We inspect buried district-heating and steam mains for utilities, and we build and repair our own field equipment.
We need a tethered crawler that drives through a drained steel main and finds thinned wall from inside.

1. Quantity: ten crawlers a year.
2. Pipes: DN400 and DN450 with 6.3 mm wall (bores of 394 and 444 mm), including 90-degree elbows with a centreline radius of 1.5 times the nominal diameter.
3. Entry: through a cut 400 mm wide and 600 mm long in the top of the pipe.
4. Measurement: a generator in our van sends about 10 A of alternating current along the pipe. The crawler reads the resulting field, which is a matter of nanotesla, along four strips of the wall. The sensors stay within 25 mm of the wall in both pipe sizes, and nothing of theirs may drag on it.
5. Driving: at least 50 mm/s, and a forward pull of 500 N for the tether, up to 300 m from the entry.
6. Obstacles: weld beads 3 mm high, crossed without stopping.
7. Tether: our present one, with 120 V DC, earth, one RS-485 pair and one video pair. It can supply 400 W at the crawler.
8. Recovery: a crawler without power is hauled back by its tether. The attachment must take 1,500 N.
9. View: the operator sees the lit pipe ahead and behind.
10. Environment: standing water, silt and rust scale. Sealing to IP68 under 3 m of water.
11. Mass: no more than 45 kg, so that two people can lower it into the cut.

# The design

**What the pipe demands**

1. **The hard case is a 500 N forward pull in DN400.** I assume a friction of 0.4 on wet steel. The tracks then need 500 / 0.4 = 1,250 N on the wall, or 625 N for each of two drive modules. Each also carries half of an estimated 38 kg, 186 N.

2. **Three modules in line, with two joints.** The contents come to 1.1 m without the couplings. In a DN400 elbow, a rigid body 140 mm thick could be at most 2 × √(797² − 543²) = 1,167 mm long, which leaves hardly any room for tracks, so one body loses. Magnetic wheels would save the legs but disturb a nanotesla measurement. The sensors get the middle module, and a drive module pulls at each end.

**Gripping two bores with one leg design**

3. **One leg points up and two lie 135° to either side.** At 625 N in total, this loads the top track with 150 N and the lower ones with 237 N each. Even 120° spacing would give 84 and 270 N.

4. **Parallelogram legs, moved by one slider.** Arms of 122 mm lean from 17° to 60° and put the belts at radius 237 to 181 mm. Radial jacks would need two per track to keep it level, each with its own screw and seals.

5. **A die spring in each leg.** It gives 72.1 × 2 = 144 N closed and 72.1 × 9.5 = 685 N after 7.5 mm. In DN400 the arms lean 51°. Per radian of arm, the lug moves 68 mm, and the track moves 95 mm radially and 76 mm forward. A lower leg needs (237 × 95 + 95 × 76) / 68 = 437 N, and the three legs together need 1,150 N. A 3 mm weld bead then pushes the lug 3 × 68 / 95 = 2.15 mm further. The spring has 9.5 − 437 / 72.1 = 3.4 mm left for it, where a 33.9 N/mm spring of the same size would have 1.1 mm. A bead under all three tracks adds 3 × 2.15 × 72.1 = 465 N, which the locked screws carry standing still. The price is grip that changes more with the bore: 1 mm more radius takes 72.1 × 68 / 95 = 52 N off a spring.

6. **The arms lean forward on purpose.** Drag on a robot hauled backward then eases the legs off the wall, as far as their springs give. The price is that driving forward also eases them off the wall, which is the second term above.

7. **Three Tr10x2 screws round a central tube.** A single screw on the axis would take the room of the motor and leads. At 1,200 N and an efficiency of 0.31, the screws need 1,200 × 2 / (2π × 0.31) = 1.23 N m. Through 47 to 25 teeth that is 2.3 N m at a gearmotor good for 4.3. The 4° thread locks itself, so there is no brake.

**Fitting a drive inside a track**

8. **The motor lies lengthwise between the belt runs.** It is 92 mm long and the track is 44 mm wide, so it can't lie across. A mitre pair turns the drive, and three spur gears carry it to the sprocket. The ratio is 111 × 32 / 17 = 209.

9. **Torque.** Pull and rail drag, at a friction of 0.15, take (95 + 36) N × 25.5 mm = 3.3 N m. The drive is rated at 4 and peaks at 5. At 21 rpm, 160 mm of belt per turn gives 56 mm/s.

10. **Gears.** At 4 N m the mitre teeth carry 2.13 / 0.00834 = 255 N, or 255 / (4.7 × 1.04 × 0.333) = 157 MPa at the root. They are case-hardened 16MnCr5. The 17-tooth spur pinion, of the same steel, sees more: 250 / (4.5 × 0.303) = 183 MPa, or 229 at the 5 N m peak, against an endurance limit of about 430. The spur idler carries two tooth forces, 500 N, on a phosphor bronze bush at 500 / (9.95 × 3.9) = 12.9 MPa.

**Holding sensors near a wall they must not touch**

11. **Two-stage scissors, one per strip.** They take the cap faces from radius 123 to 238 mm. A single stage with the same lift and angles would need 240 mm links, and only 210 mm lies between the drums. Each block is set 10 mm off the wall, which leaves its board about 20 mm away. Wheels on the wall would hold distance too, but they drag.

12. **Each scissor has its own screw and spring.** At the 7° fold, each newton of block takes 2 / tan 7° = 16 N at the nut. A block with its links weighs about 4 N, so it needs 65 N plus friction, against 165 rated. If an obstacle pushes a block in, 14.5 mm of the spring's 22 mm folds it flat from its DN450 position.

**Bending, sealing and power**

13. **Passive couplings.** The pipe steers the robot, so motors there would add only mass and seals. An elbow asks about 45° of a joint. The joints allow 60° of yaw and 67° of pitch. Rubber bumpers centre the pitch.

14. **Of the moving parts, only rotating shafts cross from wet to dry.** Sliders, nuts and carriages work in the water. Lip seals guard the shafts, and O-rings or gaskets close the housings.

15. **Conversion to 24 V in the tail.** A ribbed wall cools the converter. Two drive boards and a measuring board share a CAN bus. Leads to tracks and sensors run outside with slack for the full stroke, and bus leads hang in loops under the couplings. Nose and tail each have a camera with four LEDs.

**Making ten a year**

- Drums, boxes, tube, spine, slider and cases: 6061, turned or milled, then anodised. No piece needs a mould or die.
- Arms, brackets and coupling crosses: 304, milled. Struts: 304, laser cut and reamed.
- Nose plate, tail lid and motor flanges: 6061, laser cut, with holes drilled in jigs.
- Gears: turned, then hobbed or milled. Those in the tracks are hardened.
- Sensor caps: phenolic laminate, milled. They are the wear pieces, held by two screws.
- Gear covers: printed PA12.
- Bought: gearmotors, belts, lead screws, bearings, seals, springs, bellows, connectors, cameras and converter.

**Assembly and service**

1. Fit seal, gearmotor and socket to each motor case. Build its gearbox on the bench and screw it on, which covers the motor's screws. Add plug, rail and sprocket.
2. Lay the drive train, idler and belt into one side plate. Close with the other and tension the belt.
3. Screw each tube, with its rear bracket, to the front drum or tail box. Add front bracket, slider and screws, then the gear housing.
4. Pin on the arms, struts and tracks.
5. Slide the carriages onto the spine and fit the motor drum over the screws' plain ends. Add scissors, blocks and board drum.
6. Fit boards and lids, join the modules at the crosses, plug in the leads and leak test each housing.
7. In service, removing a track's cap plate lets the sprocket slide off, which opens the way to its seal.

**Check against the brief**

- Ten a year: met.
- Bores: met. The reach of 181 to 237 mm covers radii of 197 and 222.
- Elbows: joint angles met. Passage with tracks and leads to be tested.
- Entry: size met, 363 mm across when folded and 467 mm for the longest module with its coupling posts. Lowering the chain to be tested.
- Sensors: distance met in straight pipe, about 20 mm without contact, and about 22 mm at the upper blocks when the robot sags on its leg springs. **Missed** in tight elbows, where the blocks are folded and don't read. Blocks that follow a bend would need a new middle module, so a question to you before release: can the elbows go unread, or be checked in another way? Sensitivity isn't shown: the noise is about 15 nT before averaging, against a field of nanotesla. How far averaging lowers it at 56 mm/s must be worked out, then tested.
- Speed: met, 56 mm/s.
- Pull: 500 N not yet certain. At the assumed friction of 0.4 the legs already take 1,150 N of the spread drive's rated 1,200. Real friction, and tether drag at 300 m, to be tested. A lower friction calls for a stronger spread drive.
- Weld beads: met at the normal 300 N a spring, which leaves about 6 mm at a lower track and grips for about 390 N in DN400. At full pull in DN400 the spring travel is met by calculation: a lower track has 3.4 × 95 / 68 = 4.8 mm left for a 3 mm bead. Climbing a bead also takes grip, which a full pull already uses up at a friction of 0.4, so the crossing at full pull is to be tested. If the tracks slip there, a stronger spread drive and larger leg springs must add grip.
- Tether supply: met. The motors' current limits add up to 8.7 A at 24 V, 210 W before electronics. With the boards the rail peaks at 9.3 A, 223 W, which leaves 177 W of the 400 for the converter's losses.
- Recovery: the anchor is met by calculation. Its legs see 1,500 × 9 / 167 = 81 MPa, where 304 yields at about 205, and each M5 screw 1,500 × 18 / 5 / 2 = 2.7 kN, where class A2-70 yields at 6.4. The parts list must still name that class, and a carabiner rated for 1,500 N. The pull through the couplings is to be tested.
- View: met at both ends, one camera at a time.
- IP68 at 3 m: to be tested.
- Mass: 38 kg estimated, met if weighing confirms it.

The weak spots are the grip, which a full pull uses up, the track seals that run in silt, and legs that can't fold without power. Before release, a track must run in silt to find its seal's life, and a dead crawler must be hauled back through a DN400 elbow with its legs out.

design.py (build123d, millimetres) builds the pieces and their assembly, and ends with product, the parts list, where each made piece names the folder of its shop programs. Part 1 of 4:

FILE: design.py
"""Tethered three-module crawler that measures the wall of steel heating pipes from inside."""

import math

from build123d import *


# A module's frame: z forward along the pipe, y up. A leg's frame: x forward, y outward, z across.
ALONG, BACK = (1, 0, 0), (-1, 0, 0)
OUT, IN = (0, 1, 0), (0, -1, 0)
UP, DOWN = (0, 0, 1), (0, 0, -1)
PITCHES = {2: 0.4, 3: 0.5, 4: 0.7, 5: 0.8, 6: 1.0, 8: 1.0}  # M8 is the fine thread of a gland
CLEARANCES = {2: 2.4, 3: 3.4, 4: 4.5, 5: 5.5}
LEAD_IN = 0.4
GASKET, SQUEEZED = 1.0, 0.85
BOARD_T = 1.6

LEAN = 19  # of the arms from upright
LEAN_RANGE = (17, 60)
FRONT_YAW, REAR_YAW = 3.5, -9
SCISSOR_POSE = {45: 21, 135: 19, 225: 15, 315: 7.5}
SCISSOR_RANGE = (7, 37)  # of the links of both stages; the caps stand at radius 123 to 238
PIPE_R = 222  # DN450, 457 x 6.3
STAND_OFF = 10  # of the sensor caps from the wall, so that welds and scale pass under them
BEND = 60

# Track unit, from its rear pivot
BELT_W, BELT_PITCH, BELT_TOOTH, BELT_BACK, BELT_RIB = 26, 10, 2.5, 5.45, 3  # T10 belt
BELT_GROOVE_AT, BELT_GROOVE_W = 7, 1
SPROCKET_TEETH, SPROCKET_R = 16, 24.55
SPROCKET_X, IDLER_X, WHEEL_Y = -68, 147, 47
SPROCKET_LOW, SPROCKET_HIGH, SPROCKET_BOSS, HUB_END = -13.5, 10, -14.2, 1  # it carries 23 of the belt's 26
IDLER_R, IDLER_W = SPROCKET_R - BELT_TOOTH, 25
PLATE_GAP, PLATE_T, PLATE_LOW, PLATE_TOP, PLATE_BEVEL, PLATE_BEVEL_ANGLE = 28, 8, 19, 72, 7, 25
PLATE_OUT = PLATE_GAP / 2 + PLATE_T
TIES = [(-98, 23), (177, 23)]
EDGE_NOTCHES, NOTCH_R, NOTCH_DEPTH = (-5, 68), 3.2, 1.5
WINDOW_L, AXLE_SQUARE, TENSION_SEAT = 18, 8, 166
CASE_REAR, CASE_FRONT, CASE_WALL, CASE_H, CASE_W, CASE_BORE = -5.5, 116, 7, 36, 32, 26.1
CASE_SEAT_REAR, CASE_SEAL_SEAT = -45, 5.5
CASE_TOP = WHEEL_Y + CASE_H / 2
CASE_SCREWS = [(x, WHEEL_Y + y) for x in (11, 112) for y in (-14.5, 14.5)]  # the rear pair stands forward of the bevel housing
WALL_SCREW_AT = (CASE_REAR + CASE_WALL / 2, 50)
PLUG_BORE, PLUG_ROOM_D, PLUG_ROOM = 26.3, 20, 8.5
RAIL_L, RAIL_W, RAIL_T, RAIL_X, RAIL_SUNK = 150, 27.6, 4, 37, 0.6
RAIL_SCREWS = [(-25.5, 0), (77, -9.4)]  # in the bevel housing and in the case
GLAND_AT, TEST_PLUG_AT, CAP_AT = (98, WHEEL_Y), (-37, 57), (-40, WHEEL_Y)
CAP_KEEPER_AT = (CAP_AT[0] + 15.5, WHEEL_Y)
TRACK_MOTOR_D, TRACK_MOTOR_L, TRACK_MOTOR_PCD, TRACK_MOTOR_TURN, SHAFT_FLAT = 26, 92, 20, 60, 2.5

# A track's gearbox, from the sprocket's axis: a mitre pair, then three spur gears of module 1 in an arm beside the sprocket
MITRE_MODULE, MITRE_TEETH, MITRE_FACE, MITRE_BACKLASH = 1.25, 16, 4.7, 0.1
MITRE_FRONT, MITRE_WEB, MITRE_HEEL, MITRE_BACK, PINION_END = 6.5, 7.8, 11.6, 12, 18  # from the cones' apex
MITRE_D, MITRE_BORE, MITRE_LEAD_IN, MITRE_SHOULDER_D, PINION_HUB_R = 21.4, 6, 0.3, 13, 5.005  # the hub is 10 k6 for a 6900 bearing
CROSS_TEETH, SPUR_IDLER_TEETH, SHAFT_TEETH, SPUR_LOW, SPUR_W = 17, 18, 32, 12.7, 4.5
SPUR_IDLER_X = (SHAFT_TEETH + SPUR_IDLER_TEETH) / 2
CROSS_X = SPUR_IDLER_X + (SPUR_IDLER_TEETH + CROSS_TEETH) / 2
SPURS = {0: SHAFT_TEETH, SPUR_IDLER_X: SPUR_IDLER_TEETH, CROSS_X: CROSS_TEETH}
CROSS_D, CROSS_FLATS, CROSS_SHOULDER, STUB_D = 6, 4.5, -7.7, 7.98
SPUR_BUSH_BORE, SPUR_BUSH_D = 8, 9.95  # on the housing's stub; the idler's ground bore of 10 runs on it
FLATS_PLAY = 0.1  # of a shaft's flats in its gear
BEVEL_REAR, BEVEL_FRONT, BEVEL_ROOM_D, BEVEL_ROOM_AT, BEVEL_PLUG_D = 27.5, CASE_REAR - SPROCKET_X, 22, 6.2, 23
BEVEL_SCREWS = [(y, z) for y in (-15, 15) for z in (-12.5, 7)]
SPUR_WALL_R, SPUR_WALL_AT, SPUR_FLOOR, SPUR_RIM, GEAR_GASKET, GEAR_LID_T = 19.2, 10.5, 12.5, 17, 0.5, 2
GEAR_LID_HALF = [(57, 18), (30, 18, 20), (18, 21, 20), (-10, 21), (-21, 14)]
GEAR_LID_SCREWS = [(x, side * y) for x, y in ((-17, 12), (17, 15), (52, 14)) for side in (-1, 1)]
GEAR_LID_AT, GEAR_POCKET = SPUR_RIM + GEAR_GASKET * SQUEEZED, 5.5
SEAL_BOSS_D, SEAL_BOSS_END, SHAFT_SEAL_SEAT, SHAFT_SEAL_W = 24, 1.5, 19, 5
SHAFT_SEAT, PINION_SEAT, NEEDLE_SEAT, NEEDLE_L = 20.99, 21.99, 9.98, 9  # M7 for a 6801 and a 6900 bearing, R6 for two HK0609

# Legs; stations run forward from the rear arm pivot
LEGS = (0, 135, -135)
PIVOT_PITCH, PIVOT_R, PIVOT_D = 116, 40, 8
ARM_L, ARM_W, EYE_R, TIP_R, TAPER_AT = 122, 17.6, 11, 8, 96
ARM_COLLAR_D, ARM_COLLAR_W = 13, PLATE_GAP - 0.4
ARM_SLOT, ARM_SLOT_FROM, ARM_FORK, ARM_WEB = 8.4, 18, 11.6, 4
STRUT_ON_ARM, STRUT_L, STRUT_T, STRUT_EYE_R = (-6.5, 60), 77, 8, 6.5
PIN_D = 6
TIE_AT = 92  # on the web between a drive arm's slot and its fork
BRACKET_T, FORK_GAP, FORK_W, FORK_FLOOR = 24, 18, 32, 26.4
FLANGE_D, FLANGE_PCD, FLANGE_ANGLES, REAR_FLANGE_T, FRONT_FLANGE_T = 66, 56, (38, 100, -38, -100), 4, 7
BRACKET_DOWEL_D, BRACKET_DOWEL_AT = 4, (0, -27)  # both flanges are reamed in one jig, so the two brackets' forks lie in line
TUBE_D, TUBE_BORE, TUBE_REAR, TUBE_PCD = 42, 28, -21, 34
SCREW_ANGLES, SCREW_R = (60, 180, -60), 36
SCREW_LEAD = 2  # Tr10x2
SLIDER_T, SLIDER_L, SLIDER_BORE, PULL_R, LUG_TRAVEL = 16, 40, TUBE_D + 0.6, 31, 7.5
SLIDER_BUSH_D, SLIDER_BUSH_L = TUBE_D + 2, 15
FINGER_W, DRAIN_AT = 21, 33
LUG_L, LUG_W, LUG_LOW, LUG_PIN_R, LUG_SLOT = 22, 22, 19, 43, 16
SHOE_D, SHOE_SEAT, SHOE_R = 16, 25, 21.03
SHOE_AT, TOE_END, TOE_TOP = 22, 31, 28  # a toe holds the shoe under the strut's line, so that the lug doesn't tip and bend its rod
DIE_SPRING_D, DIE_SPRING_L, DIE_SPRING_AT = 16, 36, 2
HOUSING_AT, HOUSING_FLOOR, HOUSING_BORE, TUBE_SEAT = 267, 13, 100, 7
SUN_TEETH, SCREW_GEAR_TEETH, SUN_W, GEAR_W, GEAR_AT = 47, 25, 8, 6, 14  # module 1
GEAR_SQUARE, SCREW_SQUARE = 6, 5.85
SHIELD_T, COVER_H, COVER_WALL, COVER_EAR, COVER_SCREW_R, COVER_ANGLES = 0.5, 10.6, 1.3, 3, 31, (20, 140, -100)
SPREAD_MOTOR_D, SPREAD_MOTOR_L, SPREAD_MOTOR_PCD = 22, 98, 17
SCREW_BEARING_SEAT, SEAL_W = 21.99, 4  # 22 M7 for a 608 bearing and the lip seal before it
WIRE_WAYS, WIRE_WAY_R = (0, 120, -120), 12.6

# Nose, tail and cameras
NOSE_LONG, NOSE_SHORT, NOSE_DEPTH, NOSE_PLATE_T, NOSE_INSET = 105, 50, 26, 4, 4.5
BOSS_D, BOSS_H, CAMERA_HOLE = 70, 4, 30
CAMERA_W, CAMERA_H, CAMERA_L, CAMERA_ROOM = 50, 44, 12, 5
BEZEL_W, BEZEL_H, BEZEL_DEPTH, GLASS_D = 41, 32, 1.5, 14
CAMERA_FACE = CAMERA_L - BEZEL_DEPTH
LED_PITCH, LENS_D = (26, 16), 11
LEDS = [(a * LED_PITCH[0] / 2, b * LED_PITCH[1] / 2) for a in (-1, 1) for b in (-1, 1)]
CAMERA_SCREWS = [(x, y) for x in (-11, 11) for y in (-19, 19)]
LIGHT_SCREWS, PHOTOCELL_AT = [(-17.5, 0), (17.5, 0)], (0, -11)
TAIL_CORNERS = [(55, 70), (-55, 70), (-55, 0), (-25, -38), (25, -38), (55, 0)]
TAIL_ROOM = [(47, 62), (-47, 62), (-47, 3), (-21, -30), (21, -30), (47, 3)]
TAIL_SCREWS = [(s * x, y) for s in (-1, 1) for x, y in ((50, 65), (51, 33), (50, 1), (23, -33.5))] + [(0, 66)]
TAIL_DEPTH, TAIL_LID_T, TAIL_GASKET = 32, 6, 2
TETHER_AT, CUP_PCD, CUP_L = (38, 46), 7, 7  # on the lid, beside the converter, where the box has its whole depth for solder cups and bends
ANCHOR_AT, ANCHOR_T, ANCHOR_FOOT, ANCHOR_BAR, ANCHOR_SCREWS = 7, 10, 9, 15, (-17.6, 17.6)
FUSE_AT, RAIL_FUSE_AT, EARTH_AT, LID_EARTH_AT = (-38, 5), (-14, -21), (38, 5), (-31, -4)
TAIL_GROOVES = [(21, 36), (30, 10), (39, 10), (48, 10)]
CONVERTER_Y, CONVERTER_SCREWS = 41, [(x, y) for x in (-23.62, 23.62) for y in (-13.08, 13.08)]  # quarter brick, 1.86 x 1.03 in

# Drums
DRUM_D, DRUM_BORE, GEAR_CASE_D, GEAR_CASE_L = 140, 130, 112, 30
END_FLOOR, MID_FLOOR, GEAR_STEP = 14, 10, 36
DRUM_FACE_D, DRUM_RIM_D, DRUM_RIM_H = 116, 132, 5  # the front drum's face lies inside a raised rim
FRONT_DRUM_L, REAR_DRUM_L, BOARD_DRUM_L, MOTOR_DRUM_L = 54, 76, 50, 58
LID_FLANGE, LID_SPIGOT, LID_RECESS_D, LID_RECESS, LID_SCREWS_AT = 2, 18, 112, 8, 5
LID_ANGLES = range(0, 360, 60)
MOUTH_D, MOUTH_L, MOUTH_CONE = 132, 8, 2.7  # the O-ring passes the screw holes untouched, and a cone leads it into the bore
TEST_SCREW_AT = (-40, -18)  # each drum is leak tested through its lid
LID_FACE_R, LID_FACE_ANGLES, DRUM_FLANGE_D, DRUM_FLANGE_T = 50, range(45, 360, 90), 148, 6
BOARD_D, BOARD_PCD, BOARD_ANGLES, SPACER_L = 116, 106, (45, 135, 225, 315), 6
SUPPLY_MOUTH, SUPPLY_WINDOW_AT, SUPPLY_WINDOW_D = 29, 19, 12  # the supply's header lies flat, and its leads come up through a window
HEADER_W, HEADER_L, HEADER_H, SUPPLY_PLUG_L = 9.65, 9.9, 7.4, 7.7  # Micro-Fit 3.0, 2 x 2 poles; mated it stands 11 high under 14.4 of room
PEG_AT, PEG_D = 4.6, 3  # the header's peg, from its mouth
# Sockets: angle from the top, and where each plug's tail points, in degrees from forward about the socket
FRONT_SOCKETS, FRONT_SOCKETS_AT = {55: 0, -78: 0, 170: 0, 112: -90}, 25
REAR_SOCKETS, REAR_SOCKETS_AT = {-35: 100, 35: 180, 155: 180, 114: -90}, 19.5
BOARD_DRUM_SOCKETS, BOARD_DRUM_SOCKETS_AT = {112: -80}, 22
MOTOR_DRUM_SOCKETS, MOTOR_DRUM_SOCKETS_AT = {105: 70, 210: 70, 280: 70, -24: 70, 130: -110}, 24
PLUG_RISE, PLUG_TAIL = 22, 48

# Couplings, from the middle of the cross
RIM_GAP, SLEEVE_Y, SLEEVE_D = 46, 30, 42
LID_GAP = RIM_GAP + LID_FLANGE + LID_RECESS
CROSS_W, CROSS_NOSE, CROSS_BACK, CROSS_BOSS, CROSS_TIP, CROSS_THREAD = 15, 8, 10, 21.5, 43.8, 9.5
PAD_H, PAD_T = 30, 8
TONGUE_W, TONGUE_T, COLLAR_D, CUFF_D = 18, 12, 36, 30
COLLAR_GAP = 11.2  # the collar meets the cross's pad at full yaw
CHEEK_IN, CHEEK_T, FORK_H, BRIDGE_T, BRIDGE_END = 22, 9.4, 16, 7, 45
FORK_SCREWS = (-39.3, -14.1, 14.1, 39.3)
BUMPER_POCKET = 4

# Measuring module, from its middle
SPINE_L, SPINE_D, SPINE_FLATS, SPINE_BORE, SPINE_SPIGOT, DOWEL_R = 210, 42, 32, 14, 28, 17.5
RAIL_R, RAIL_SQUARE, RAIL_ANGLES = 55, 10, (0, 90, 180, 270)
RAIL_BOSS_D, RAIL_BOSS_BORE, RAIL_BOSS_H = 20, 14.5, 2
LINK_L, LINK_W, LINK_BOSS_R, LINK_T, CLEVIS_W, CLEVIS_GAP = 120, 12, 7, 10, 22, 10.4
FIXED_PIN_X, BASE_PIN_R, SENSOR_SCREW_R, SENSOR_LEAD = 84, 43, 26, 1.5  # Tr8x1.5
PIVOT_BLOCK_REAR, PIVOT_BLOCK_SCREWS, PIVOT_FOOT = 73, [(99.5, -5.5), (99.5, 5.5)], 7
BLOCK_X, CLEVIS_TOP, CARRIAGE_L = 25, BASE_PIN_R + 8, 20
FOOT_L, FOOT_TOP, GUIDE_PLAY = 40, 18.3, 0.1  # a carriage's foot grips a T-shaped rib of the spine
GUIDE_W, GUIDE_NECK, GUIDE_FLOOR, GUIDE_GROOVE = 15.8, 11, 11.2, 2.5
GUIDE_REAR, GUIDE_RUN_OUT, GUIDE_ENTRY = -51, 4, (24, 72)  # at the entry the rib has no head, and the carriage is set on
SENSOR_SPRING_L, SENSOR_TRAVEL = 52, 22  # 59 to 222 N on the carriage, which lifts an upper block from its fold; with its nut standing, a block folds 99 mm from the wall against this spring
SLEEVE_FLANGE_D, SLEEVE_FLANGE_T, SLEEVE_FLAT, SENSOR_NUT_L = 24, 3, 9.9, 16
SLEEVE_BORE = 12.4  # loose in the carriage, so that the rib takes all lift and the screw only thrust
SENSOR_MOTOR_D, SENSOR_MOTOR_L, SENSOR_MOTOR_EARS, MOTOR_FLANGE_T = 26, 21.5, 16.5, 3
SENSOR_MOTOR_SCREWS, SENSOR_BEARING_AT = [(0, -10), (0, 10)], 1
BLOCK_L, TRAY_W, TRAY_LOW, TRAY_TOP, CHANNEL_ROOF = 150, 36, 10, 26, 8.5
CAP_W, CAP_H, CAP_EDGE, CAP_SCREWS = 28, 25, 0.5, (-63, 63)
SENSOR_ROOM_L, SENSOR_ROOM_W, CAP_ROOM, TRAY_ROOM_L, TRAY_ROOM = 112, 22, 19, 98, 13
STRIP_SCREWS, STRIP_SPACER_L = [(-52, 0), (52, 0)], 14
CAP_SEAL, CAP_SEAL_DEPTH = (114.6, 24.6, 5.5), 1.15  # the middle of the O-ring's groove
TRAY_SEAMS, SEAM_DEPTH, TRAY_SCREW_AT, PIN_NOTCH_R = (-25, 25), 0.4, (BLOCK_L / 2, 18, 0), 6.5
SENSOR_GLAND_AT, SENSOR_GLAND_THREAD = (18, 7), 28


def sin(angle):
    return math.sin(math.radians(angle))


def cos(angle):
    return math.cos(math.radians(angle))


def polar(radius, angles):
    """Points at angles from the top."""
    return [(-radius * sin(a), radius * cos(a)) for a in angles]


def facing(point, normal):
    """A place on a face; its z points out of the metal."""
    return Plane(origin=point, z_dir=normal).location


def on_face(points, z, side=1):
    return [facing((x, y, z), (0, 0, side)) for x, y in points]


def on_rim(radius, z, angles):
    """Places round a drum, with z outward and x forward."""
    return [Rot(0, 0, a) * Plane(origin=(0, radius, z), x_dir=UP, z_dir=OUT).location for a in angles]


def chamfered(points):
    """An outline in which a third number breaks that corner."""
    corners = []
    for before, point, after in zip(points[-1:] + points[:-1], points, points[1:] + points[:1]):
        if len(point) == 2:
            corners.append(point)
            continue
        for other in (before, after):
            share = point[2] / math.dist(point[:2], other[:2])
            corners.append(tuple(p + (o - p) * share for p, o in zip(point[:2], other[:2])))
    return corners


def section(points):
    """The half section (radius, z) of a round piece."""
    return Face(Wire.make_polygon([(r, 0, z) for r, z in chamfered(points)]))


def outline(points, radius=0):
    """A flat outline; a third number gives that corner its own radius."""
    with BuildSketch(mode=Mode.PRIVATE) as sketch:
        corners = [p[:2] for p in points]
        turn = sum(a[0] * b[1] - a[1] * b[0] for a, b in zip(corners, corners[1:] + corners[:1]))
        Polygon(*(corners if turn > 0 else corners[::-1]), align=None)
        for x, y, r in ((*p, radius)[:3] for p in points):
            if r:
                fillet(sketch.vertices().sort_by_distance((x, y, 0))[0], r)
    return sketch.sketch


def ring(bore, outside, low, high, edge=0):
    edges = (edge,) if edge else ()
    return [(bore / 2, low), (outside / 2, low, *edges), (outside / 2, high, *edges), (bore / 2, high)]


def groove(radius, low, high, depth):
    """Part of a section: a groove met on the way up the outside."""
    return [(radius, low), (radius - depth, low), (radius - depth, high), (radius, high)]


def seal_groove(radius, middle, cord=1.5):
    return groove(radius, middle - cord * 0.65, middle + cord * 0.65, cord * 0.8)


def sink(places, points):
    tool = Solid.revolve(section([(0, 0), *points]), 360, Axis.Z)
    add([tool.moved(place) for place in places], mode=Mode.SUBTRACT)


def bore(places, *steps, lead=0):
    """A hole in steps of (diameter, depth), with a lead-in at its mouth."""
    radius, depth = steps[0][0] / 2, 0
    points = [(radius + lead, 0), (radius, -lead)] if lead else [(radius, 0)]
    for k, (diameter, depth_to) in enumerate(steps):
        points += [(diameter / 2, -depth)] * (k > 0) + [(diameter / 2, -depth_to)]
        depth = depth_to
    sink(places, [*points, (0, -depth)])


def tapped(places, size, depth, flush=False):
    """A blind thread, drilled three pitches deeper; flush: with the seat of an ISO 10642 head."""
    core, end = (size - PITCHES[size]) / 2, depth + 3 * PITCHES[size]
    mouth = [(0, 0.5), (1.12 * size + 0.5, 0.5), (size / 2, -0.62 * size)] if flush else [(size / 2, 0)]
    sink(places, [*mouth, (size / 2, -depth), (core, -depth), (core, -end), (0, -end - 0.6 * core)])


def dowel_hole(places, depth):
    """Reamed 3 H7."""
    sink(places, [(1.5, 0), (1.5, -depth), (0, -depth - 0.9)])


def countersunk(places, size, depth, sunk=0):
    """For an ISO 10642 head."""
    head, hole = 1.12 * size + sunk, CLEARANCES[size] / 2
    sink(places, [(head, 0), (hole, hole - head), (hole, -depth), (0, -depth)])


def turned(points):
    with BuildPart(mode=Mode.PRIVATE) as piece:
        revolve(section(points), Axis.Z)
    return piece.part


def flank(teeth, radius, backlash):
    """Half the angle that an involute tooth of module 1 takes at that radius."""
    involute = lambda angle: math.tan(angle) - angle
    base = teeth / 2 * cos(20)
    return (math.pi / 2 - backlash) / teeth + involute(math.radians(20)) - involute(math.acos(min(1, base / radius)))


def spur_outline(teeth, backlash=0.08):
    root, tip = teeth / 2 - 1.25, teeth / 2 + 1
    start = max(root, teeth / 2 * cos(20))
    edges = []
    for k in range(teeth):
        at = lambda r, side, k=k: Vector(r, 0).rotate(Axis.Z, 360 * k / teeth + side * math.degrees(flank(teeth, r, backlash)))
        for side in (-1, 1):
            edges.append(Edge.make_three_point_arc(at(start, side), at(teeth / 2, side), at(tip, side)))
            edges += [Edge.make_line(at(root, side), at(start, side))] if start > root else []
        edges += [Edge.make_line(at(tip, -1), at(tip, 1)), Edge.make_line(at(root, 1), at(root, -1, k + 1))]
    return Face(Wire(edges))


# ---------------------------------------------------------------- track unit


def plate_outline():
    (rear_x, tie_y), (front_x, _) = TIES
    ears = [p for x in (0, PIVOT_PITCH) for p in ((x - 24, PLATE_LOW, 6), (x, -22, 11), (x + 24, PLATE_LOW, 6))]
    return outline([(rear_x - 10, tie_y - 8, 7), (rear_x + 6, tie_y - 8, 10), (rear_x + 15, PLATE_LOW, 20), *ears,
                    (front_x - 15, PLATE_LOW, 20), (front_x - 6, tie_y - 8, 10), (front_x + 9, tie_y - 8, 7), (front_x + 9, 44, 25),
                    (160, PLATE_TOP, 28), (-84, PLATE_TOP, 28), (rear_x - 5, 46, 30)])


def side_plate(side):
    """What both plates share; z runs from the inner face to that side."""
    outer, window_z = side * PLATE_T, side * PLATE_T / 2
    with BuildPart(mode=Mode.PRIVATE) as plate:
        extrude(plate_outline(), PLATE_T, dir=(0, 0, side))
        with BuildSketch(Plane.YZ):  # the bevel clears the pipe's wall
            add(outline([(PLATE_TOP - PLATE_BEVEL, outer), (PLATE_TOP, outer - side * PLATE_BEVEL * math.tan(math.radians(PLATE_BEVEL_ANGLE))), (PLATE_TOP, outer)]))
        extrude(amount=200, both=True, mode=Mode.SUBTRACT)
        with Locations(*((x, PLATE_TOP + NOTCH_R - NOTCH_DEPTH) for x in EDGE_NOTCHES)):
            Cylinder(NOTCH_R, 2 * PLATE_T, mode=Mode.SUBTRACT)
        with BuildSketch():  # seat of the motor case
            with Locations(((CASE_SEAT_REAR + CASE_FRONT) / 2, WHEEL_Y)):
                RectangleRounded(CASE_FRONT - CASE_SEAT_REAR + 0.2, CASE_H + 0.2, 3.6)
        extrude(amount=side * (CASE_W - PLATE_GAP) / 2, mode=Mode.SUBTRACT)
        with BuildSketch():  # windows of the idler axle and of the tension screw's head
            with Locations((IDLER_X, WHEEL_Y)):
                RectangleRounded(WINDOW_L, AXLE_SQUARE + 0.1, 1.6)
            with Locations((TENSION_SEAT + 3, WHEEL_Y)):
                RectangleRounded(6, 9.4, 1.6)
        extrude(amount=outer, mode=Mode.SUBTRACT)
        bore([facing((TENSION_SEAT + 22, WHEEL_Y, window_z), ALONG)], (6, 19), (3.4, 36))
        countersunk(on_face(CASE_SCREWS + TIES, outer, side), 3, PLATE_T)
    return plate.part


def gear_lid_outline():
    return outline(GEAR_LID_HALF + [(x, -y, *radius) for x, y, *radius in GEAR_LID_HALF[::-1]], 4)


def make_gland_plate():
    with BuildPart() as plate:
        add(side_plate(1))
        bore(on_face([(0, 0), (PIVOT_PITCH, 0)], PLATE_T), (6, PLATE_T))
        bore(on_face([GLAND_AT], PLATE_T), (11.5, PLATE_T))
        with BuildSketch(Pos(SPROCKET_X, WHEEL_Y)):  # seat of the gearbox's arm
            add(gear_lid_outline())
            offset(amount=0.2)
        extrude(amount=GEAR_POCKET, mode=Mode.SUBTRACT)
        bore(on_face([TEST_PLUG_AT], PLATE_T), (10.5, PLATE_T))
        countersunk(on_face([WALL_SCREW_AT], PLATE_T), 3, PLATE_T)
    return plate.part


def make_cap_plate():
    with BuildPart() as plate:
        add(side_plate(-1))
        bore(on_face([(SPROCKET_X, WHEEL_Y)], 0), (19, 5.2), (15, 6), lead=LEAD_IN)  # 6800 bearing
        bore(on_face([(0, 0), (PIVOT_PITCH, 0)], -PLATE_T, -1), (14, 1), (PIVOT_D, PLATE_T))
        bore(on_face([CAP_AT], -PLATE_T, -1), (26, 4), (22, PLATE_T), lead=LEAD_IN)
        bore(on_face([CAP_KEEPER_AT], -PLATE_T, -1), (3, PLATE_T))
    return plate.part


INSPECTION_CAP = [(0, -4), (13.02, -4, LEAD_IN), (13.02, 0, LEAD_IN), (0, 0)]


def make_inspection_cap():
    return turned(INSPECTION_CAP)


def motor_screws(pcd, turn=0):
    return polar(pcd / 2, (turn + 60, turn + 180, turn - 60))


def make_motor_case():
    length, low = CASE_FRONT - CASE_REAR, CASE_TOP - CASE_H
    with BuildPart() as case:
        extrude(outline([(CASE_REAR, low), (CASE_FRONT, low, 3.5), (CASE_FRONT, CASE_TOP, 3.5), (CASE_REAR, CASE_TOP)]), CASE_W / 2, both=True)
        bore([facing((CASE_FRONT, WHEEL_Y, 0), ALONG)], (28, 7), (PLUG_BORE, 14), (CASE_BORE, length - CASE_WALL))  # M28x1 for the plug
        bore([facing((CASE_REAR, WHEEL_Y, 0), BACK)], (12, CASE_SEAL_SEAT), (7, CASE_WALL), lead=0.3)
        countersunk([facing((CASE_REAR, WHEEL_Y + y, z), BACK) for z, y in motor_screws(TRACK_MOTOR_PCD, TRACK_MOTOR_TURN)], 3, CASE_WALL)
        tapped([facing((CASE_REAR, WHEEL_Y + y, z), BACK) for y, z in BEVEL_SCREWS], 3, 10.8)
        for side in (1, -1):
            tapped(on_face(CASE_SCREWS, side * CASE_W / 2, side), 3, 7)
        bore(on_face([GLAND_AT], CASE_W / 2), (8, 8))  # M8x1 panel socket
        tapped(on_face([WALL_SCREW_AT], CASE_W / 2), 3, 7)
        tapped([facing((x, CASE_TOP, z), OUT) for x, z in RAIL_SCREWS[1:]], 3, 5.4)
    return case.part


FILLER_AT = (TEST_PLUG_AT[0] - SPROCKET_X, TEST_PLUG_AT[1] - WHEEL_Y)


def spur_room():
    """Round the three spur gears, with a bay under the test plug."""
    with BuildSketch(mode=Mode.PRIVATE) as room:
        for x, teeth in SPURS.items():
            with Locations((x, 0)):
                Circle(teeth / 2 + 1.5)
        with Locations(FILLER_AT):
            Circle(3.5)
    return room.sketch


def make_bevel_housing():
    """The closed, greased gearbox of a track; only the sprocket's shaft leaves it, through a lip seal."""
    half, low = CASE_H / 2, -CASE_W / 2
    with BuildPart() as housing:
        with Locations((BEVEL_REAR, 0)):
            Box(BEVEL_FRONT - BEVEL_REAR, CASE_H, CASE_W, align=(Align.MIN, Align.CENTER, Align.CENTER))
        with BuildSketch(Plane.XY.offset(SPUR_WALL_AT)):
            Circle(SPUR_WALL_R)
            add(outline([(0, -SPUR_WALL_R), (BEVEL_REAR, -half), (BEVEL_REAR, half), (0, SPUR_WALL_R)]))
        extrude(amount=PLATE_GAP / 2 - SPUR_WALL_AT)
        extrude(Pos(0, 0, PLATE_GAP / 2) * gear_lid_outline(), SPUR_RIM - PLATE_GAP / 2)
        extrude(Pos(0, 0, SEAL_BOSS_END) * disc(SEAL_BOSS_D), SPUR_WALL_AT - SEAL_BOSS_END)
        with BuildSketch(Plane.XY.offset(SPUR_FLOOR)):
            add(spur_room())
            with Locations((SPUR_IDLER_X, 0)):
                Circle(STUB_D / 2, mode=Mode.SUBTRACT)
        extrude(amount=SPUR_RIM - SPUR_FLOOR, mode=Mode.SUBTRACT)
        bore(on_face([(0, 0)], SPUR_FLOOR), (SHAFT_SEAT, 5), (18, SPUR_FLOOR - SEAL_BOSS_END), lead=0.3)
        bore(on_face([(0, 0)], SEAL_BOSS_END, -1), (SHAFT_SEAL_SEAT, SHAFT_SEAL_W), lead=LEAD_IN)
        bore(on_face([(CROSS_X, 0)], SPUR_FLOOR), (NEEDLE_SEAT, SPUR_FLOOR + BEVEL_ROOM_AT), lead=0.3)
        bore(on_face([(CROSS_X, 0)], low, -1), (BEVEL_PLUG_D, -low - MITRE_BACK), (BEVEL_ROOM_D, -low - BEVEL_ROOM_AT), lead=0.6)
        bore([facing((BEVEL_FRONT, 0, 0), ALONG)], (PINION_SEAT, BEVEL_FRONT - CROSS_X - BEVEL_ROOM_AT), lead=0.3)
        bore([facing((BEVEL_FRONT, y, z), ALONG) for y, z in BEVEL_SCREWS], (3.4, BEVEL_FRONT - BEVEL_REAR))
        bore(on_face(GEAR_LID_SCREWS[:2], SPUR_RIM), (2, SPUR_RIM - PLATE_GAP / 2))
        tapped(on_face(GEAR_LID_SCREWS[2:], SPUR_RIM), 2, 3.4)
        tapped([facing((x - SPROCKET_X, half, z), OUT) for x, z in RAIL_SCREWS[:1]], 3, 5.4)
    return housing.part


def make_gear_lid():
    with BuildPart() as cover:
        extrude(gear_lid_outline(), GEAR_LID_T)
        countersunk(on_face(GEAR_LID_SCREWS, GEAR_LID_T), 2, GEAR_LID_T)
        bore(on_face([FILLER_AT], GEAR_LID_T), (5, GEAR_LID_T))  # M5x0.5 for the test plug
    return cover.part


def make_gear_gasket():
    return gasket(gear_lid_outline(), spur_room(), GEAR_LID_SCREWS, GEAR_GASKET, size=2)


BEVEL_PLUG_R, BEVEL_PLUG_T = BEVEL_PLUG_D / 2 - 0.03, CASE_W / 2 - MITRE_BACK
BEVEL_PLUG = [(0, -BEVEL_PLUG_T), (BEVEL_PLUG_R, -BEVEL_PLUG_T, 0.3), *seal_groove(BEVEL_PLUG_R, -BEVEL_PLUG_T / 2), (BEVEL_PLUG_R, 0), (0, 0)]


def make_bevel_plug():  # shuts the mitre pair's room and takes the wheel's thrust; the cap plate holds it on its shoulder
    return turned(BEVEL_PLUG)


THRUST_T = BEVEL_FRONT - CROSS_X - PINION_END
THRUST_RING = [(3.25, 0.5), (9, 0.5), (9, 0), (10.97, 0), (10.97, THRUST_T), (5.98, THRUST_T), (5.98, THRUST_T + 1.3, 0.3), (3.25, THRUST_T + 1.3)]


def make_thrust_ring():  # backs the pinion's bearing and centres the housing on the case
    return turned(THRUST_RING)


PLUG_R = PLUG_BORE / 2 - 0.03
CASE_PLUG = [(0, PLUG_ROOM - 13), (PLUG_ROOM_D / 2, PLUG_ROOM - 13), (PLUG_ROOM_D / 2, -13), (PLUG_R, -13, 0.6), *seal_groove(PLUG_R, -9.8), (PLUG_R, -5),
             (14, -5, 0.6), (14, 1.5, 0.6), (0, 1.5)]


def make_case_plug():  # hollow for the motor's leads
    with BuildPart() as plug:
        revolve(section(CASE_PLUG), Axis.Z)
        bore(on_face([(-8, 0), (8, 0)], 1.5), (4, 4))  # for a pin spanner
    return plug.part


def make_slide_rail():
    with BuildPart() as rail:
        Box(RAIL_L, RAIL_W, RAIL_T, align=(Align.CENTER, Align.CENTER, Align.MIN))
        chamfer(rail.edges().filter_by(Axis.Y).group_by(Axis.Z)[-1], 2.5)
        countersunk(on_face([(x - RAIL_X, -z) for x, z in RAIL_SCREWS], RAIL_T), 3, RAIL_T, RAIL_SUNK)
    return rail.part


def sprocket_outline():
    with BuildSketch(mode=Mode.PRIVATE) as teeth:
        Circle(SPROCKET_R)
        gap = outline([(SPROCKET_R - 7.25, 0, 2.2), (SPROCKET_R + 1.3, -3.95), (SPROCKET_R + 1.3, 3.95)])  # its round floor leaves room for dirt
        with PolarLocations(0, SPROCKET_TEETH, start_angle=90):
            add(gap, mode=Mode.SUBTRACT)
    return teeth.sketch


def keyway(width, reach, low, high):
    with Locations((reach / 2, 0, (low + high) / 2)):
        Box(reach, width, high - low, mode=Mode.SUBTRACT)


SKIRT_R = SEAL_BOSS_D / 2 + 0.5
SPROCKET = [(5, SPROCKET_BOSS, 0.3), (6.3, SPROCKET_BOSS), (6.3, SPROCKET_LOW), (SPROCKET_R, SPROCKET_LOW), (SPROCKET_R, SPROCKET_HIGH),
            (SKIRT_R, SPROCKET_HIGH, LEAD_IN), (SKIRT_R, HUB_END), (5, HUB_END, 0.3)]


def make_sprocket():
    """It slides onto its key, and reaches over the seal's boss as a labyrinth."""
    with BuildPart() as wheel:
        revolve(section(SPROCKET), Axis.Z)
        extrude(sprocket_outline(), -SPROCKET_BOSS, both=True, mode=Mode.INTERSECT)
        keyway(3, 6.4, SPROCKET_BOSS, HUB_END)  # DIN 6885
    return wheel.part


SPUR_TOP = SPUR_LOW + SPUR_W


def gear_blank(teeth, shoulder, hole=0):
    """Part of a section: a track's spur gear, on a shoulder that keeps it off the floor."""
    return [(shoulder / 2, SPUR_FLOOR), (shoulder / 2, SPUR_LOW), (teeth / 2 + 1, SPUR_LOW), (teeth / 2 + 1, SPUR_TOP), (hole / 2, SPUR_TOP)]


def cut_teeth(teeth):
    with BuildSketch(Plane.XY.offset(SPUR_LOW), mode=Mode.PRIVATE) as gaps:
        Circle(teeth / 2 + 2)
        add(spur_outline(teeth), mode=Mode.SUBTRACT)
    extrude(gaps.sketch, SPUR_W, mode=Mode.SUBTRACT)


SEAT_R, LAND_R, KEY_L, KEY_FLOOR = 4.995, 6.005, 12, 3.2  # 10 g6 and 12 k6
KEY_AT = (SPROCKET_BOSS + HUB_END) / 2
SPROCKET_SHAFT = [(0, -19), (SEAT_R, -19, 0.3), (SEAT_R, HUB_END), (5.65, HUB_END), (LAND_R, HUB_END + 1), (LAND_R, SPUR_FLOOR), *gear_blank(SHAFT_TEETH, 14)]
CROSS_SHAFT = [(0, 0.2 - MITRE_BACK), (CROSS_D / 2, 0.2 - MITRE_BACK, 0.3), (CROSS_D / 2, SPUR_FLOOR, 0.5), *gear_blank(CROSS_TEETH, 13)]
SPUR_IDLER = [(5, SPUR_FLOOR, 0.3), *gear_blank(SPUR_IDLER_TEETH, 13, 10)]
SPUR_BUSH = [(SPUR_BUSH_BORE / 2, SPUR_FLOOR, 0.5), (SPUR_BUSH_D / 2, SPUR_FLOOR), (SPUR_BUSH_D / 2, SPUR_RIM, 0.3), (SPUR_BUSH_BORE / 2, SPUR_RIM)]


def make_sprocket_shaft():  # in one piece with its gear; ground where the bearings and the seal's lip sit
    with BuildPart() as shaft:
        revolve(section(SPROCKET_SHAFT), Axis.Z)
        cut_teeth(SHAFT_TEETH)
        with BuildSketch(Plane.YZ.offset(KEY_FLOOR)):
            with Locations((0, KEY_AT)):
                SlotOverall(KEY_L, 3, rotation=90)
        extrude(amount=3, mode=Mode.SUBTRACT)
    return shaft.part


def make_cross_shaft():  # in one piece with its pinion; the bevel wheel drives it by two flats
    with BuildPart() as shaft:
        revolve(section(CROSS_SHAFT), Axis.Z)
        cut_teeth(CROSS_TEETH)
        with BuildSketch(Plane.XY.offset(CROSS_SHOULDER)):
            Circle(CROSS_D)
            Rectangle(CROSS_FLATS - FLATS_PLAY, CROSS_D + 1, mode=Mode.SUBTRACT)
        extrude(amount=-MITRE_BACK, mode=Mode.SUBTRACT)
    return shaft.part


def make_spur_idler():
    with BuildPart() as gear:
        revolve(section(SPUR_IDLER), Axis.Z)
        cut_teeth(SPUR_IDLER_TEETH)
    return gear.part


def make_spur_bush():
    return turned(SPUR_BUSH)


IDLER_SEAT = 9.495  # 19 M7 for a 6800 bearing
IDLER = [(IDLER_SEAT, -IDLER_W / 2, LEAD_IN), (IDLER_R, -IDLER_W / 2, 0.5), (IDLER_R, IDLER_W / 2, 0.5), (IDLER_SEAT, IDLER_W / 2, LEAD_IN),
         (IDLER_SEAT, IDLER_W / 2 - 5), (8, IDLER_W / 2 - 5), (8, 5 - IDLER_W / 2), (IDLER_SEAT, 5 - IDLER_W / 2)]
IDLER_AXLE = ring(0, 9.99, -PLATE_OUT, PLATE_OUT, LEAD_IN)
IDLER_SPACER = ring(10.1, 12.8, 0, (PLATE_GAP - IDLER_W) / 2)
IDLER_SLEEVE = ring(10.1, 12.8, 5 - IDLER_W / 2, IDLER_W / 2 - 5)
TIE_BAR = ring(0, 8, -PLATE_GAP / 2, PLATE_GAP / 2, 0.3)


def make_idler():
    return turned(IDLER)


def make_idler_axle():
    with BuildPart() as axle:
        revolve(section(IDLER_AXLE), Axis.Z)
        for side in (1, -1):
            with BuildSketch(Plane.XY.offset(side * PLATE_OUT)):
                Circle(6)
                Rectangle(AXLE_SQUARE, AXLE_SQUARE, mode=Mode.SUBTRACT)
            extrude(amount=-side * (PLATE_T + 0.1), mode=Mode.SUBTRACT)
            bore([facing((AXLE_SQUARE / 2, 0, side * (PLATE_OUT - PLATE_T / 2)), ALONG)], (3, AXLE_SQUARE))
    return axle.part


def make_idler_spacer():
    return turned(IDLER_SPACER)


def make_idler_sleeve():
    return turned(IDLER_SLEEVE)


def make_tie_bar():
    with BuildPart() as bar:
        revolve(section(TIE_BAR), Axis.Z)
        for side in (1, -1):
            tapped(on_face([(0, 0)], side * PLATE_GAP / 2, side), 3, 6)
    return bar.part


def belt_places(radius):
    """A place at each pitch round both wheels, with x outward."""
    span, half = IDLER_X - SPROCKET_X, SPROCKET_TEETH * BELT_PITCH / 2
    for run in range(0, round(2 * (span + half)), BELT_PITCH):
        lap, run = divmod(run, span + half)
        end = Pos((SPROCKET_X, IDLER_X)[int(lap)], WHEEL_Y) * Rot(0, 0, 90 + 180 * lap + 180 * min(run / half, 1))
        yield end * Pos(radius, max(run - half, 0))


def make_belt():
    span, back = IDLER_X - SPROCKET_X, SPROCKET_R + BELT_BACK
    with BuildPart() as belt:
        with BuildSketch():
            with Locations((SPROCKET_X + span / 2, WHEEL_Y)):
                SlotCenterToCenter(span, 2 * back)
                SlotCenterToCenter(span, 2 * SPROCKET_R, mode=Mode.SUBTRACT)
            tooth = outline([(0.5, -2.8), (0.5, 2.8), (-BELT_TOOTH, 1.7), (-BELT_TOOTH, -1.7)])
            rib = outline([(-0.5, -3.4), (BELT_RIB, -1.8), (BELT_RIB, 1.8), (-0.5, 3.4)])
            add([p * tooth.face() for p in belt_places(SPROCKET_R)] + [p * rib.face() for p in belt_places(back)])
        extrude(amount=BELT_W / 2, both=True)
        for side in (1, -1):  # two grooves part the ribs
            with BuildSketch(Plane.XY.offset(side * BELT_GROOVE_AT)):
                with Locations((SPROCKET_X + span / 2, WHEEL_Y)):
                    SlotCenterToCenter(span, 2 * (back + BELT_RIB + 1))
                    SlotCenterToCenter(span, 2 * (back + 0.5), mode=Mode.SUBTRACT)
            extrude(amount=BELT_GROOVE_W / 2, both=True, mode=Mode.SUBTRACT)
    return belt.part


MITRE_R = MITRE_MODULE * MITRE_TEETH / 2
MITRE_TOE_R = MITRE_R - MITRE_FACE * sin(45)


def mitre_blank(*hub):
    """The section of a mitre gear; its tips are turned off at toe and heel to clear the housing."""
    rim, addendum = MITRE_D / 2, MITRE_MODULE * cos(45)
    tip_slope = (MITRE_R + addendum) / (MITRE_R - addendum)
    dish = [(0, MITRE_WEB), (2 * MITRE_TOE_R - MITRE_WEB, MITRE_WEB), (2 * MITRE_TOE_R - MITRE_FRONT, MITRE_FRONT)]
    tips = [(MITRE_FRONT * tip_slope, MITRE_FRONT), (rim, rim / tip_slope)]
    back = [(rim, MITRE_HEEL), (MITRE_SHOULDER_D / 2, MITRE_HEEL), (MITRE_SHOULDER_D / 2, MITRE_BACK)]
    return [*dish, *tips, *back, *hub]


BEVEL_PINION = mitre_blank((PINION_HUB_R, MITRE_BACK), (PINION_HUB_R, PINION_END, MITRE_LEAD_IN), (0, PINION_END))
BEVEL_WHEEL = mitre_blank((0, MITRE_BACK))
PINION_FLATS, WHEEL_FLATS = (SHAFT_FLAT + 0.02, 1), (CROSS_FLATS / 2, 2)  # in each bore: how far from the axis, and how many

def mitre_gap(radius):
    """A tooth space across the pitch cone at that radius: involute flanks and a full round root."""
    teeth, module = MITRE_TEETH / cos(45), 2 * radius / MITRE_TEETH
    root, base, pitch, mouth = teeth / 2 - 1.25, teeth / 2 * cos(20), teeth / 2, teeth / 2 + 1.3
    at = lambda r, side: Vector(module * r, 0).rotate(Axis.Z, side * (180 / teeth - math.degrees(flank(teeth, r, MITRE_BACKLASH / MITRE_MODULE))))
    edges = [Edge.make_three_point_arc(at(base, side), at(pitch, side), at(mouth, side)) for side in (-1, 1)]
    edges += [Edge.make_three_point_arc(at(base, -1), at(root, 0), at(base, 1)), Edge.make_line(at(mouth, -1), at(mouth, 1))]
    return Plane(origin=(0, 0, 2 * radius), x_dir=(1, 0, -1), z_dir=(1, 0, 1)) * Face(Wire(edges))


def mitre_gear(blank, reach, flats):
    """A straight mitre gear, case-hardened to 60 HRC; its cone's apex is the origin."""
    with BuildPart(mode=Mode.PRIVATE) as gear:
        revolve(section(blank), Axis.Z)
        gap = loft([mitre_gap(MITRE_TOE_R - 1), mitre_gap(MITRE_BACK)], ruled=True, mode=Mode.PRIVATE)
        with PolarLocations(0, MITRE_TEETH, start_angle=180 / MITRE_TEETH):
            add(gap, mode=Mode.SUBTRACT)
        with BuildSketch():
            Circle(MITRE_BORE / 2)
            with PolarLocations(reach, flats):
                Rectangle(MITRE_BORE, MITRE_BORE, align=(Align.MIN, Align.CENTER), mode=Mode.SUBTRACT)
        extrude(amount=PINION_END, mode=Mode.SUBTRACT)
    return gear.part


def make_bevel_pinion():  # the motor's shaft drives it by a D bore
    return mitre_gear(BEVEL_PINION, *PINION_FLATS)


def make_bevel_wheel():  # it drives the cross shaft by two flats
    with BuildPart() as gear:
        add(mitre_gear(BEVEL_WHEEL, *WHEEL_FLATS))
        web = gear.faces().filter_by(Plane.XY).group_by(Axis.Z)[1][0]
        chamfer(web.inner_wires()[0].edges(), MITRE_LEAD_IN)
    return gear.part


def gearmotor(diameter, length, pcd, pilot=0):
    """Gearhead, motor and encoder behind the mounting face z = 0."""
    r = diameter / 2
    with BuildPart(mode=Mode.PRIVATE) as motor:
        front = [(5, 0), (5, pilot), (3.05, pilot)] if pilot else [(3.05, 0)]
        revolve(section([(0, -length), (r - 1, -length, 1), (r - 1, 10 - length), (r - 0.3, 10 - length), (r - 0.3, -40), (r, -40), (r, 0, 0.3),
                         *front, (3.05, -8), (0, -8)]), Axis.Z)
        bore(on_face(motor_screws(pcd), 0), (3, 7.5))
    return motor.part


def make_track_motor():
    return gearmotor(TRACK_MOTOR_D, TRACK_MOTOR_L, TRACK_MOTOR_PCD)


def make_track_motor_shaft():
    with BuildPart() as shaft:
        revolve(section(ring(0, 5.99, -8, 19, 0.3)), Axis.Z)
        with Locations((SHAFT_FLAT + 1, 0, 14.5)):
            Box(2, 6, 12, mode=Mode.SUBTRACT)
    return shaft.part


def make_track_socket():
    """On the motor case; its flange stands in the plate's hole."""
    flange = PLATE_OUT - CASE_W / 2
    return turned([(0, -4), (4, -4), (4, 0), (5.5, 0), (5.5, flange), (4, flange), (4, flange + 6, 0.4), (0, flange + 6)])


def make_gland_elbow():
    """An angled plug, with the lead's gland nut on its tail."""
    with BuildPart() as elbow:
        revolve(section([(0, 0), (7, 0), (7, 14, 1.5), (0, 14)]), Axis.Z)
        with BuildSketch(Plane.XZ):
            with Locations((0, 7)):
                Circle(5)
        extrude(amount=12)
        bore(on_face([(0, 0)], 0, -1), (8, 6.5))
        bore([facing((0, -12, 7), IN)], (4.4, 6))
    return elbow.part


def make_gland_nut():
    return turned([(5, -4), (6.5, -4, 0.5), (6.5, 7), (4.5, 11), (2.1, 11), (2.1, 0), (5, 0)])


def make_test_plug():
    """On the gearbox's lid; its head stands in the plate's hole."""
    return turned([(0, -GEAR_LID_T), (2.5, -GEAR_LID_T, 0.2), (2.5, 0), (5, 0), (5, 10.5, 0.8), (0, 10.5)])


# ---------------------------------------------------------------- legs and spread drive


def arm(driven):
    """It tapers to its outer eye, where two slim collars keep it between the track's ears."""
    slant = math.degrees(math.atan2(ARM_L - TAPER_AT, -EYE_R) - math.asin(TIP_R / math.hypot(EYE_R, ARM_L - TAPER_AT))) - 90
    front = [(EYE_R, 0), (EYE_R, TAPER_AT), (TIP_R * cos(slant), ARM_L + TIP_R * sin(slant))]
    x, y = STRUT_ON_ARM
    bulge = [(-EYE_R, y + 26, 30), (x - 11.5, y, 18), (-EYE_R, y - 26, 30)] if driven else []
    with BuildPart(mode=Mode.PRIVATE) as link:
        with BuildSketch():
            add(outline([*front, *((-u, v) for u, v in front[:0:-1]), *bulge, (-EYE_R, 0)]))
            Circle(EYE_R)
            with Locations((0, ARM_L)):
                Circle(TIP_R)
        extrude(amount=ARM_W / 2, both=True)
        with Locations((0, ARM_L)):
            Cylinder(ARM_COLLAR_D / 2, ARM_COLLAR_W)
        for station, width in ((0, ARM_W), (ARM_L, ARM_COLLAR_W)):
            bore(on_face([(0, station)], width / 2), (10, width), lead=LEAD_IN)
        if driven:
            bore(on_face([STRUT_ON_ARM], ARM_W / 2), (PIN_D, ARM_W), lead=0.3)
            with BuildSketch(Plane.YZ):  # the strut swings in the slot; beyond the web the arm is an open fork
                with Locations((ARM_SLOT_FROM, 0)):
                    RectangleRounded(TIE_AT - ARM_WEB / 2 - ARM_SLOT_FROM, ARM_SLOT, 3.5, align=(Align.MIN, Align.CENTER))
                with Locations((TIE_AT + ARM_WEB / 2, 0)):
                    Rectangle(ARM_L, ARM_FORK, align=(Align.MIN, Align.CENTER))
            extrude(amount=25, both=True, mode=Mode.SUBTRACT)
    return link.part


def make_follower_arm():
    return arm(False)


def make_drive_arm():
    return arm(True)


def make_strut():
    with BuildPart() as strut:
        with BuildSketch():
            with Locations((STRUT_L / 2, 0)):
                SlotCenterToCenter(STRUT_L, 2 * STRUT_EYE_R)
        extrude(amount=STRUT_T / 2, both=True)
        bore(on_face([(0, 0), (STRUT_L, 0)], STRUT_T / 2), (8, STRUT_T), lead=0.3)
    return strut.part


def pin_profile(grip):
    r = PIN_D / 2 - 0.02
    return [(0, -grip - 2.5), (r, -grip - 2.5, LEAD_IN), *groove(r, -grip - 0.95, -grip - 0.2, r - 2), (r, 0), (5, 0), (5, 2, 0.5), (0, 2)]


def make_arm_pin():
    return turned(pin_profile(ARM_W))


def make_clevis_pin():
    return turned(pin_profile(CLEVIS_W))


def make_scissor_pin():
    return turned(pin_profile(LINK_T))


def leg_frame(angle):
    return Rot(0, 0, angle) * Rot(0, -90, 0)


def head_side(angle):
    """The side of a leg from which its root screws can be reached."""
    return -1 if angle > 0 else 1


def across(angle, lateral, radial):
    """A point of a leg's cross section, in the module's x and y."""
    return lateral * cos(angle) - radial * sin(angle), lateral * sin(angle) + radial * cos(angle)


def make_arm_bracket():
    half, w, low = BRACKET_T / 2, FORK_W / 2, LEGS[2]
    right = [(w, PIVOT_R), (w, 30, 3.2), (34, 30, 5), (42, 22, 5), (*across(low, -30, 30), 5), (*across(low, -w, 30), 3.2),
             across(low, -w, PIVOT_R), across(low, w, PIVOT_R), (*across(low, w, 33), 3.2), (2.5, -44.2, 3)]
    with BuildPart() as bracket:
        extrude(outline(right + [(-p[0], *p[1:]) for p in right[::-1]]), half, both=True)
        for angle in LEGS:
            side = head_side(angle)
            with Locations(leg_frame(angle)):
                with Locations((0, PIVOT_R)):
                    Cylinder(half, FORK_W)
            gap = outline([(-FORK_GAP / 2, FORK_FLOOR, 3.2), (FORK_GAP / 2, FORK_FLOOR, 3.2), (FORK_GAP / 2, 60), (-FORK_GAP / 2, 60)])
            extrude(Rot(0, 0, angle) * gap, half, both=True, mode=Mode.SUBTRACT)
            bore([leg_frame(angle) * facing((0, PIVOT_R, side * w), (0, 0, side))], (PIVOT_D, w), (6, FORK_W), lead=0.3)
        bore(on_face([(0, 0)], half), (TUBE_D, BRACKET_T))
        bore(on_face([(0, 0)], -half, -1), (TUBE_D, 1), lead=0.5)
        bore(on_face(polar(FLANGE_PCD / 2, FLANGE_ANGLES), half), (9, 5.5), (5.5, BRACKET_T))
        bore(on_face(polar(SCREW_R, SCREW_ANGLES), half), (8, 8), (6.5, BRACKET_T), lead=0.3)
        for side in (1, -1):
            bore(on_face([BRACKET_DOWEL_AT], side * half, side), (BRACKET_DOWEL_D, half), lead=0.3)
    return bracket.part


TUBE_FRONT, FRONT_FLANGE_AT = HOUSING_AT + TUBE_SEAT, PIVOT_PITCH - BRACKET_T / 2
TUBE_R = TUBE_D / 2 - 0.02
TUBE = [(TUBE_BORE / 2, TUBE_REAR, 0.5), (TUBE_R, TUBE_REAR, 0.8), *seal_groove(TUBE_R, TUBE_REAR + 4),
        *groove(TUBE_R, BRACKET_T / 2, BRACKET_T / 2 + REAR_FLANGE_T, TUBE_R - FLANGE_D / 2),
        *groove(TUBE_R, FRONT_FLANGE_AT - FRONT_FLANGE_T, FRONT_FLANGE_AT, TUBE_R - FLANGE_D / 2),
        *seal_groove(TUBE_R, TUBE_FRONT - 3.5), (TUBE_R, TUBE_FRONT, 0.8), (TUBE_BORE / 2, TUBE_FRONT, 0.5)]
TUBE_SCREWS = polar(TUBE_PCD / 2, range(30, 360, 60))


def make_central_tube():
    with BuildPart() as tube:
        revolve(section(TUBE), Axis.Z)
        holes = polar(FLANGE_PCD / 2, FLANGE_ANGLES)
        bore(on_face(holes, BRACKET_T / 2, -1), (5.5, REAR_FLANGE_T))
        bore(on_face(holes, FRONT_FLANGE_AT), (5, FRONT_FLANGE_T))
        bore(on_face([BRACKET_DOWEL_AT], FRONT_FLANGE_AT), (BRACKET_DOWEL_D, FRONT_FLANGE_AT))
        tapped(on_face(TUBE_SCREWS, TUBE_FRONT), 3, 7)
    return tube.part


def drains():
    """Across each finger, so that no grit packs its spring."""
    return [leg_frame(angle) * facing((DRAIN_AT, PULL_R, FINGER_W / 2), UP) for angle in LEGS]


def make_slider():
    low = LEGS[2]
    right = [(12.5, 41), (44, 27), (44, 10), across(low, -12.5, 41), (9, -49)]
    with BuildPart() as slider:
        extrude(outline(right + [(-x, y) for x, y in right[::-1]], 6), SLIDER_T)
        with BuildSketch(Plane.XY.offset(SLIDER_T)):  # a finger for each leg's spring
            for angle in LEGS:
                with PolarLocations(PULL_R, 1, start_angle=90 + angle):
                    RectangleRounded(19, FINGER_W, 3)
        extrude(amount=SLIDER_L - SLIDER_T)
        bore(on_face([(0, 0)], 0, -1), (SLIDER_BUSH_D, SLIDER_BUSH_L), (SLIDER_BORE, SLIDER_T), lead=LEAD_IN)
        bore(on_face(polar(SCREW_R, SCREW_ANGLES), SLIDER_T), (16, SLIDER_T), lead=LEAD_IN)
        bore(on_face(polar(PULL_R, LEGS), 0, -1), (DIE_SPRING_D, DIE_SPRING_AT + DIE_SPRING_L), (6, SLIDER_L))
        bore(drains(), (5, FINGER_W))
    return slider.part


ROD_STOP, ROD_END = DIE_SPRING_AT + DIE_SPRING_L - LUG_TRAVEL, SLIDER_L + 9.5
PULL_ROD = [(0, 0), (7.5, 0, 0.3), (7.5, DIE_SPRING_AT), (3.9, DIE_SPRING_AT), (3.9, ROD_STOP), (2.98, ROD_STOP), (2.98, SLIDER_L), (1.9, SLIDER_L),
            (1.9, SLIDER_L + 1.5), (2.5, SLIDER_L + 1.5), (2.5, ROD_END, 0.5), (0, ROD_END)]


def make_pull_rod():  # its head seats a leg's spring, its shank guides it, and its shoulder ends the travel
    with BuildPart() as rod:
        revolve(section(PULL_ROD), Axis.Z)
        Box(16, 2, 2.4, mode=Mode.SUBTRACT)  # for a screwdriver
    return rod.part


def make_lug():
    with BuildPart() as lug:
        extrude(outline([(0, LUG_LOW), (TOE_END, LUG_LOW), (TOE_END, TOE_TOP, 1), (LUG_L, TOE_TOP, 5.2), (LUG_L, LUG_PIN_R + 9, 8),
                         (0, LUG_PIN_R + 9, 8)]), LUG_W / 2, both=True)
        with BuildSketch(Plane.YZ):  # the saddle stands off the central tube
            Circle(TUBE_D / 2 + 0.6)
            with Locations((LUG_PIN_R + 9 - LUG_SLOT, 0)):
                Rectangle(LUG_SLOT, ARM_SLOT, align=(Align.MIN, Align.CENTER))
        extrude(amount=TOE_END, mode=Mode.SUBTRACT)
        bore(on_face([(LUG_L / 2, LUG_PIN_R)], LUG_W / 2), (PIN_D, LUG_W), lead=0.3)
        tapped([facing((0, PULL_R, 0), BACK)], 5, 11)
        bore([facing((SHOE_AT, LUG_LOW, 0), IN)], (SHOE_D, SHOE_SEAT - LUG_LOW))  # seat of the shoe
    return lug.part


LUG_SHOE = [(0, LUG_LOW), (SHOE_D / 2 + 0.02, LUG_LOW), (SHOE_D / 2 + 0.02, SHOE_SEAT, LEAD_IN), (0, SHOE_SEAT)]


def make_lug_shoe():
    """It rides on the central tube, whose axis is x."""
    with BuildPart() as shoe:
        revolve(section(LUG_SHOE), Axis.Z)
        Cylinder(SHOE_R, 2 * SHOE_D, rotation=(0, 90, 0), mode=Mode.SUBTRACT)
    return shoe.part


def threaded(outside, pitch, low, high):
    """Part of a section: the ridges of a trapezoidal thread, drawn as rings."""
    r, root = outside / 2, outside / 2 - pitch / 2 - 0.15
    ridges = [low + pitch * k for k in range(1, int((high - low) / pitch) - 1)]
    return [(r, low), *(p for z in ridges for p in ((r, z), (root, z + 0.16 * pitch), (root, z + 0.48 * pitch), (r, z + 0.64 * pitch))), (r, high)]


def make_lead_screw():
    """From the face of the gear housing; bought with its ends machined and a plain land for the seal."""
    rear, end = PIVOT_PITCH + BRACKET_T / 2 + 0.5 - HOUSING_AT, GEAR_AT + GEAR_W - 0.2
    with BuildPart() as screw:
        revolve(section([(0, rear - 7.5), (2.99, rear - 7.5, LEAD_IN), (2.99, rear), *threaded(10, SCREW_LEAD, rear, -2)[:-1],
                         (5, SEAL_W, 0.5), (4, SEAL_W), (4, end, 0.3), (0, end)]), Axis.Z)
        with BuildSketch(Plane.XY.offset(GEAR_AT)):
            Circle(5)
            Rectangle(SCREW_SQUARE, SCREW_SQUARE, mode=Mode.SUBTRACT)
        extrude(amount=GEAR_W, mode=Mode.SUBTRACT)
        bore(on_face([(0, 0)], end), (4, 10))
    return screw.part


def make_lead_nut():
    return turned([(5.03, -SLIDER_T), (7.98, -SLIDER_T, LEAD_IN), (7.98, 0), (9.5, 0), (9.5, 3, LEAD_IN), (5.03, 3)])


def make_sun_gear():
    with BuildPart() as gear:
        extrude(spur_outline(SUN_TEETH), SUN_W, dir=UP)
        bore(on_face([(0, 0)], 0, -1), (6, SUN_W), lead=0.3)
        keyway(2, 4, 0, SUN_W)  # DIN 6885
    return gear.part


def make_screw_gear():
    with BuildPart() as gear:
        extrude(spur_outline(SCREW_GEAR_TEETH), GEAR_W, dir=UP)
        Box(GEAR_SQUARE, GEAR_SQUARE, 3 * GEAR_W, mode=Mode.SUBTRACT)
    return gear.part


def make_spread_motor():
    return gearmotor(SPREAD_MOTOR_D, SPREAD_MOTOR_L, SPREAD_MOTOR_PCD, pilot=1.8)
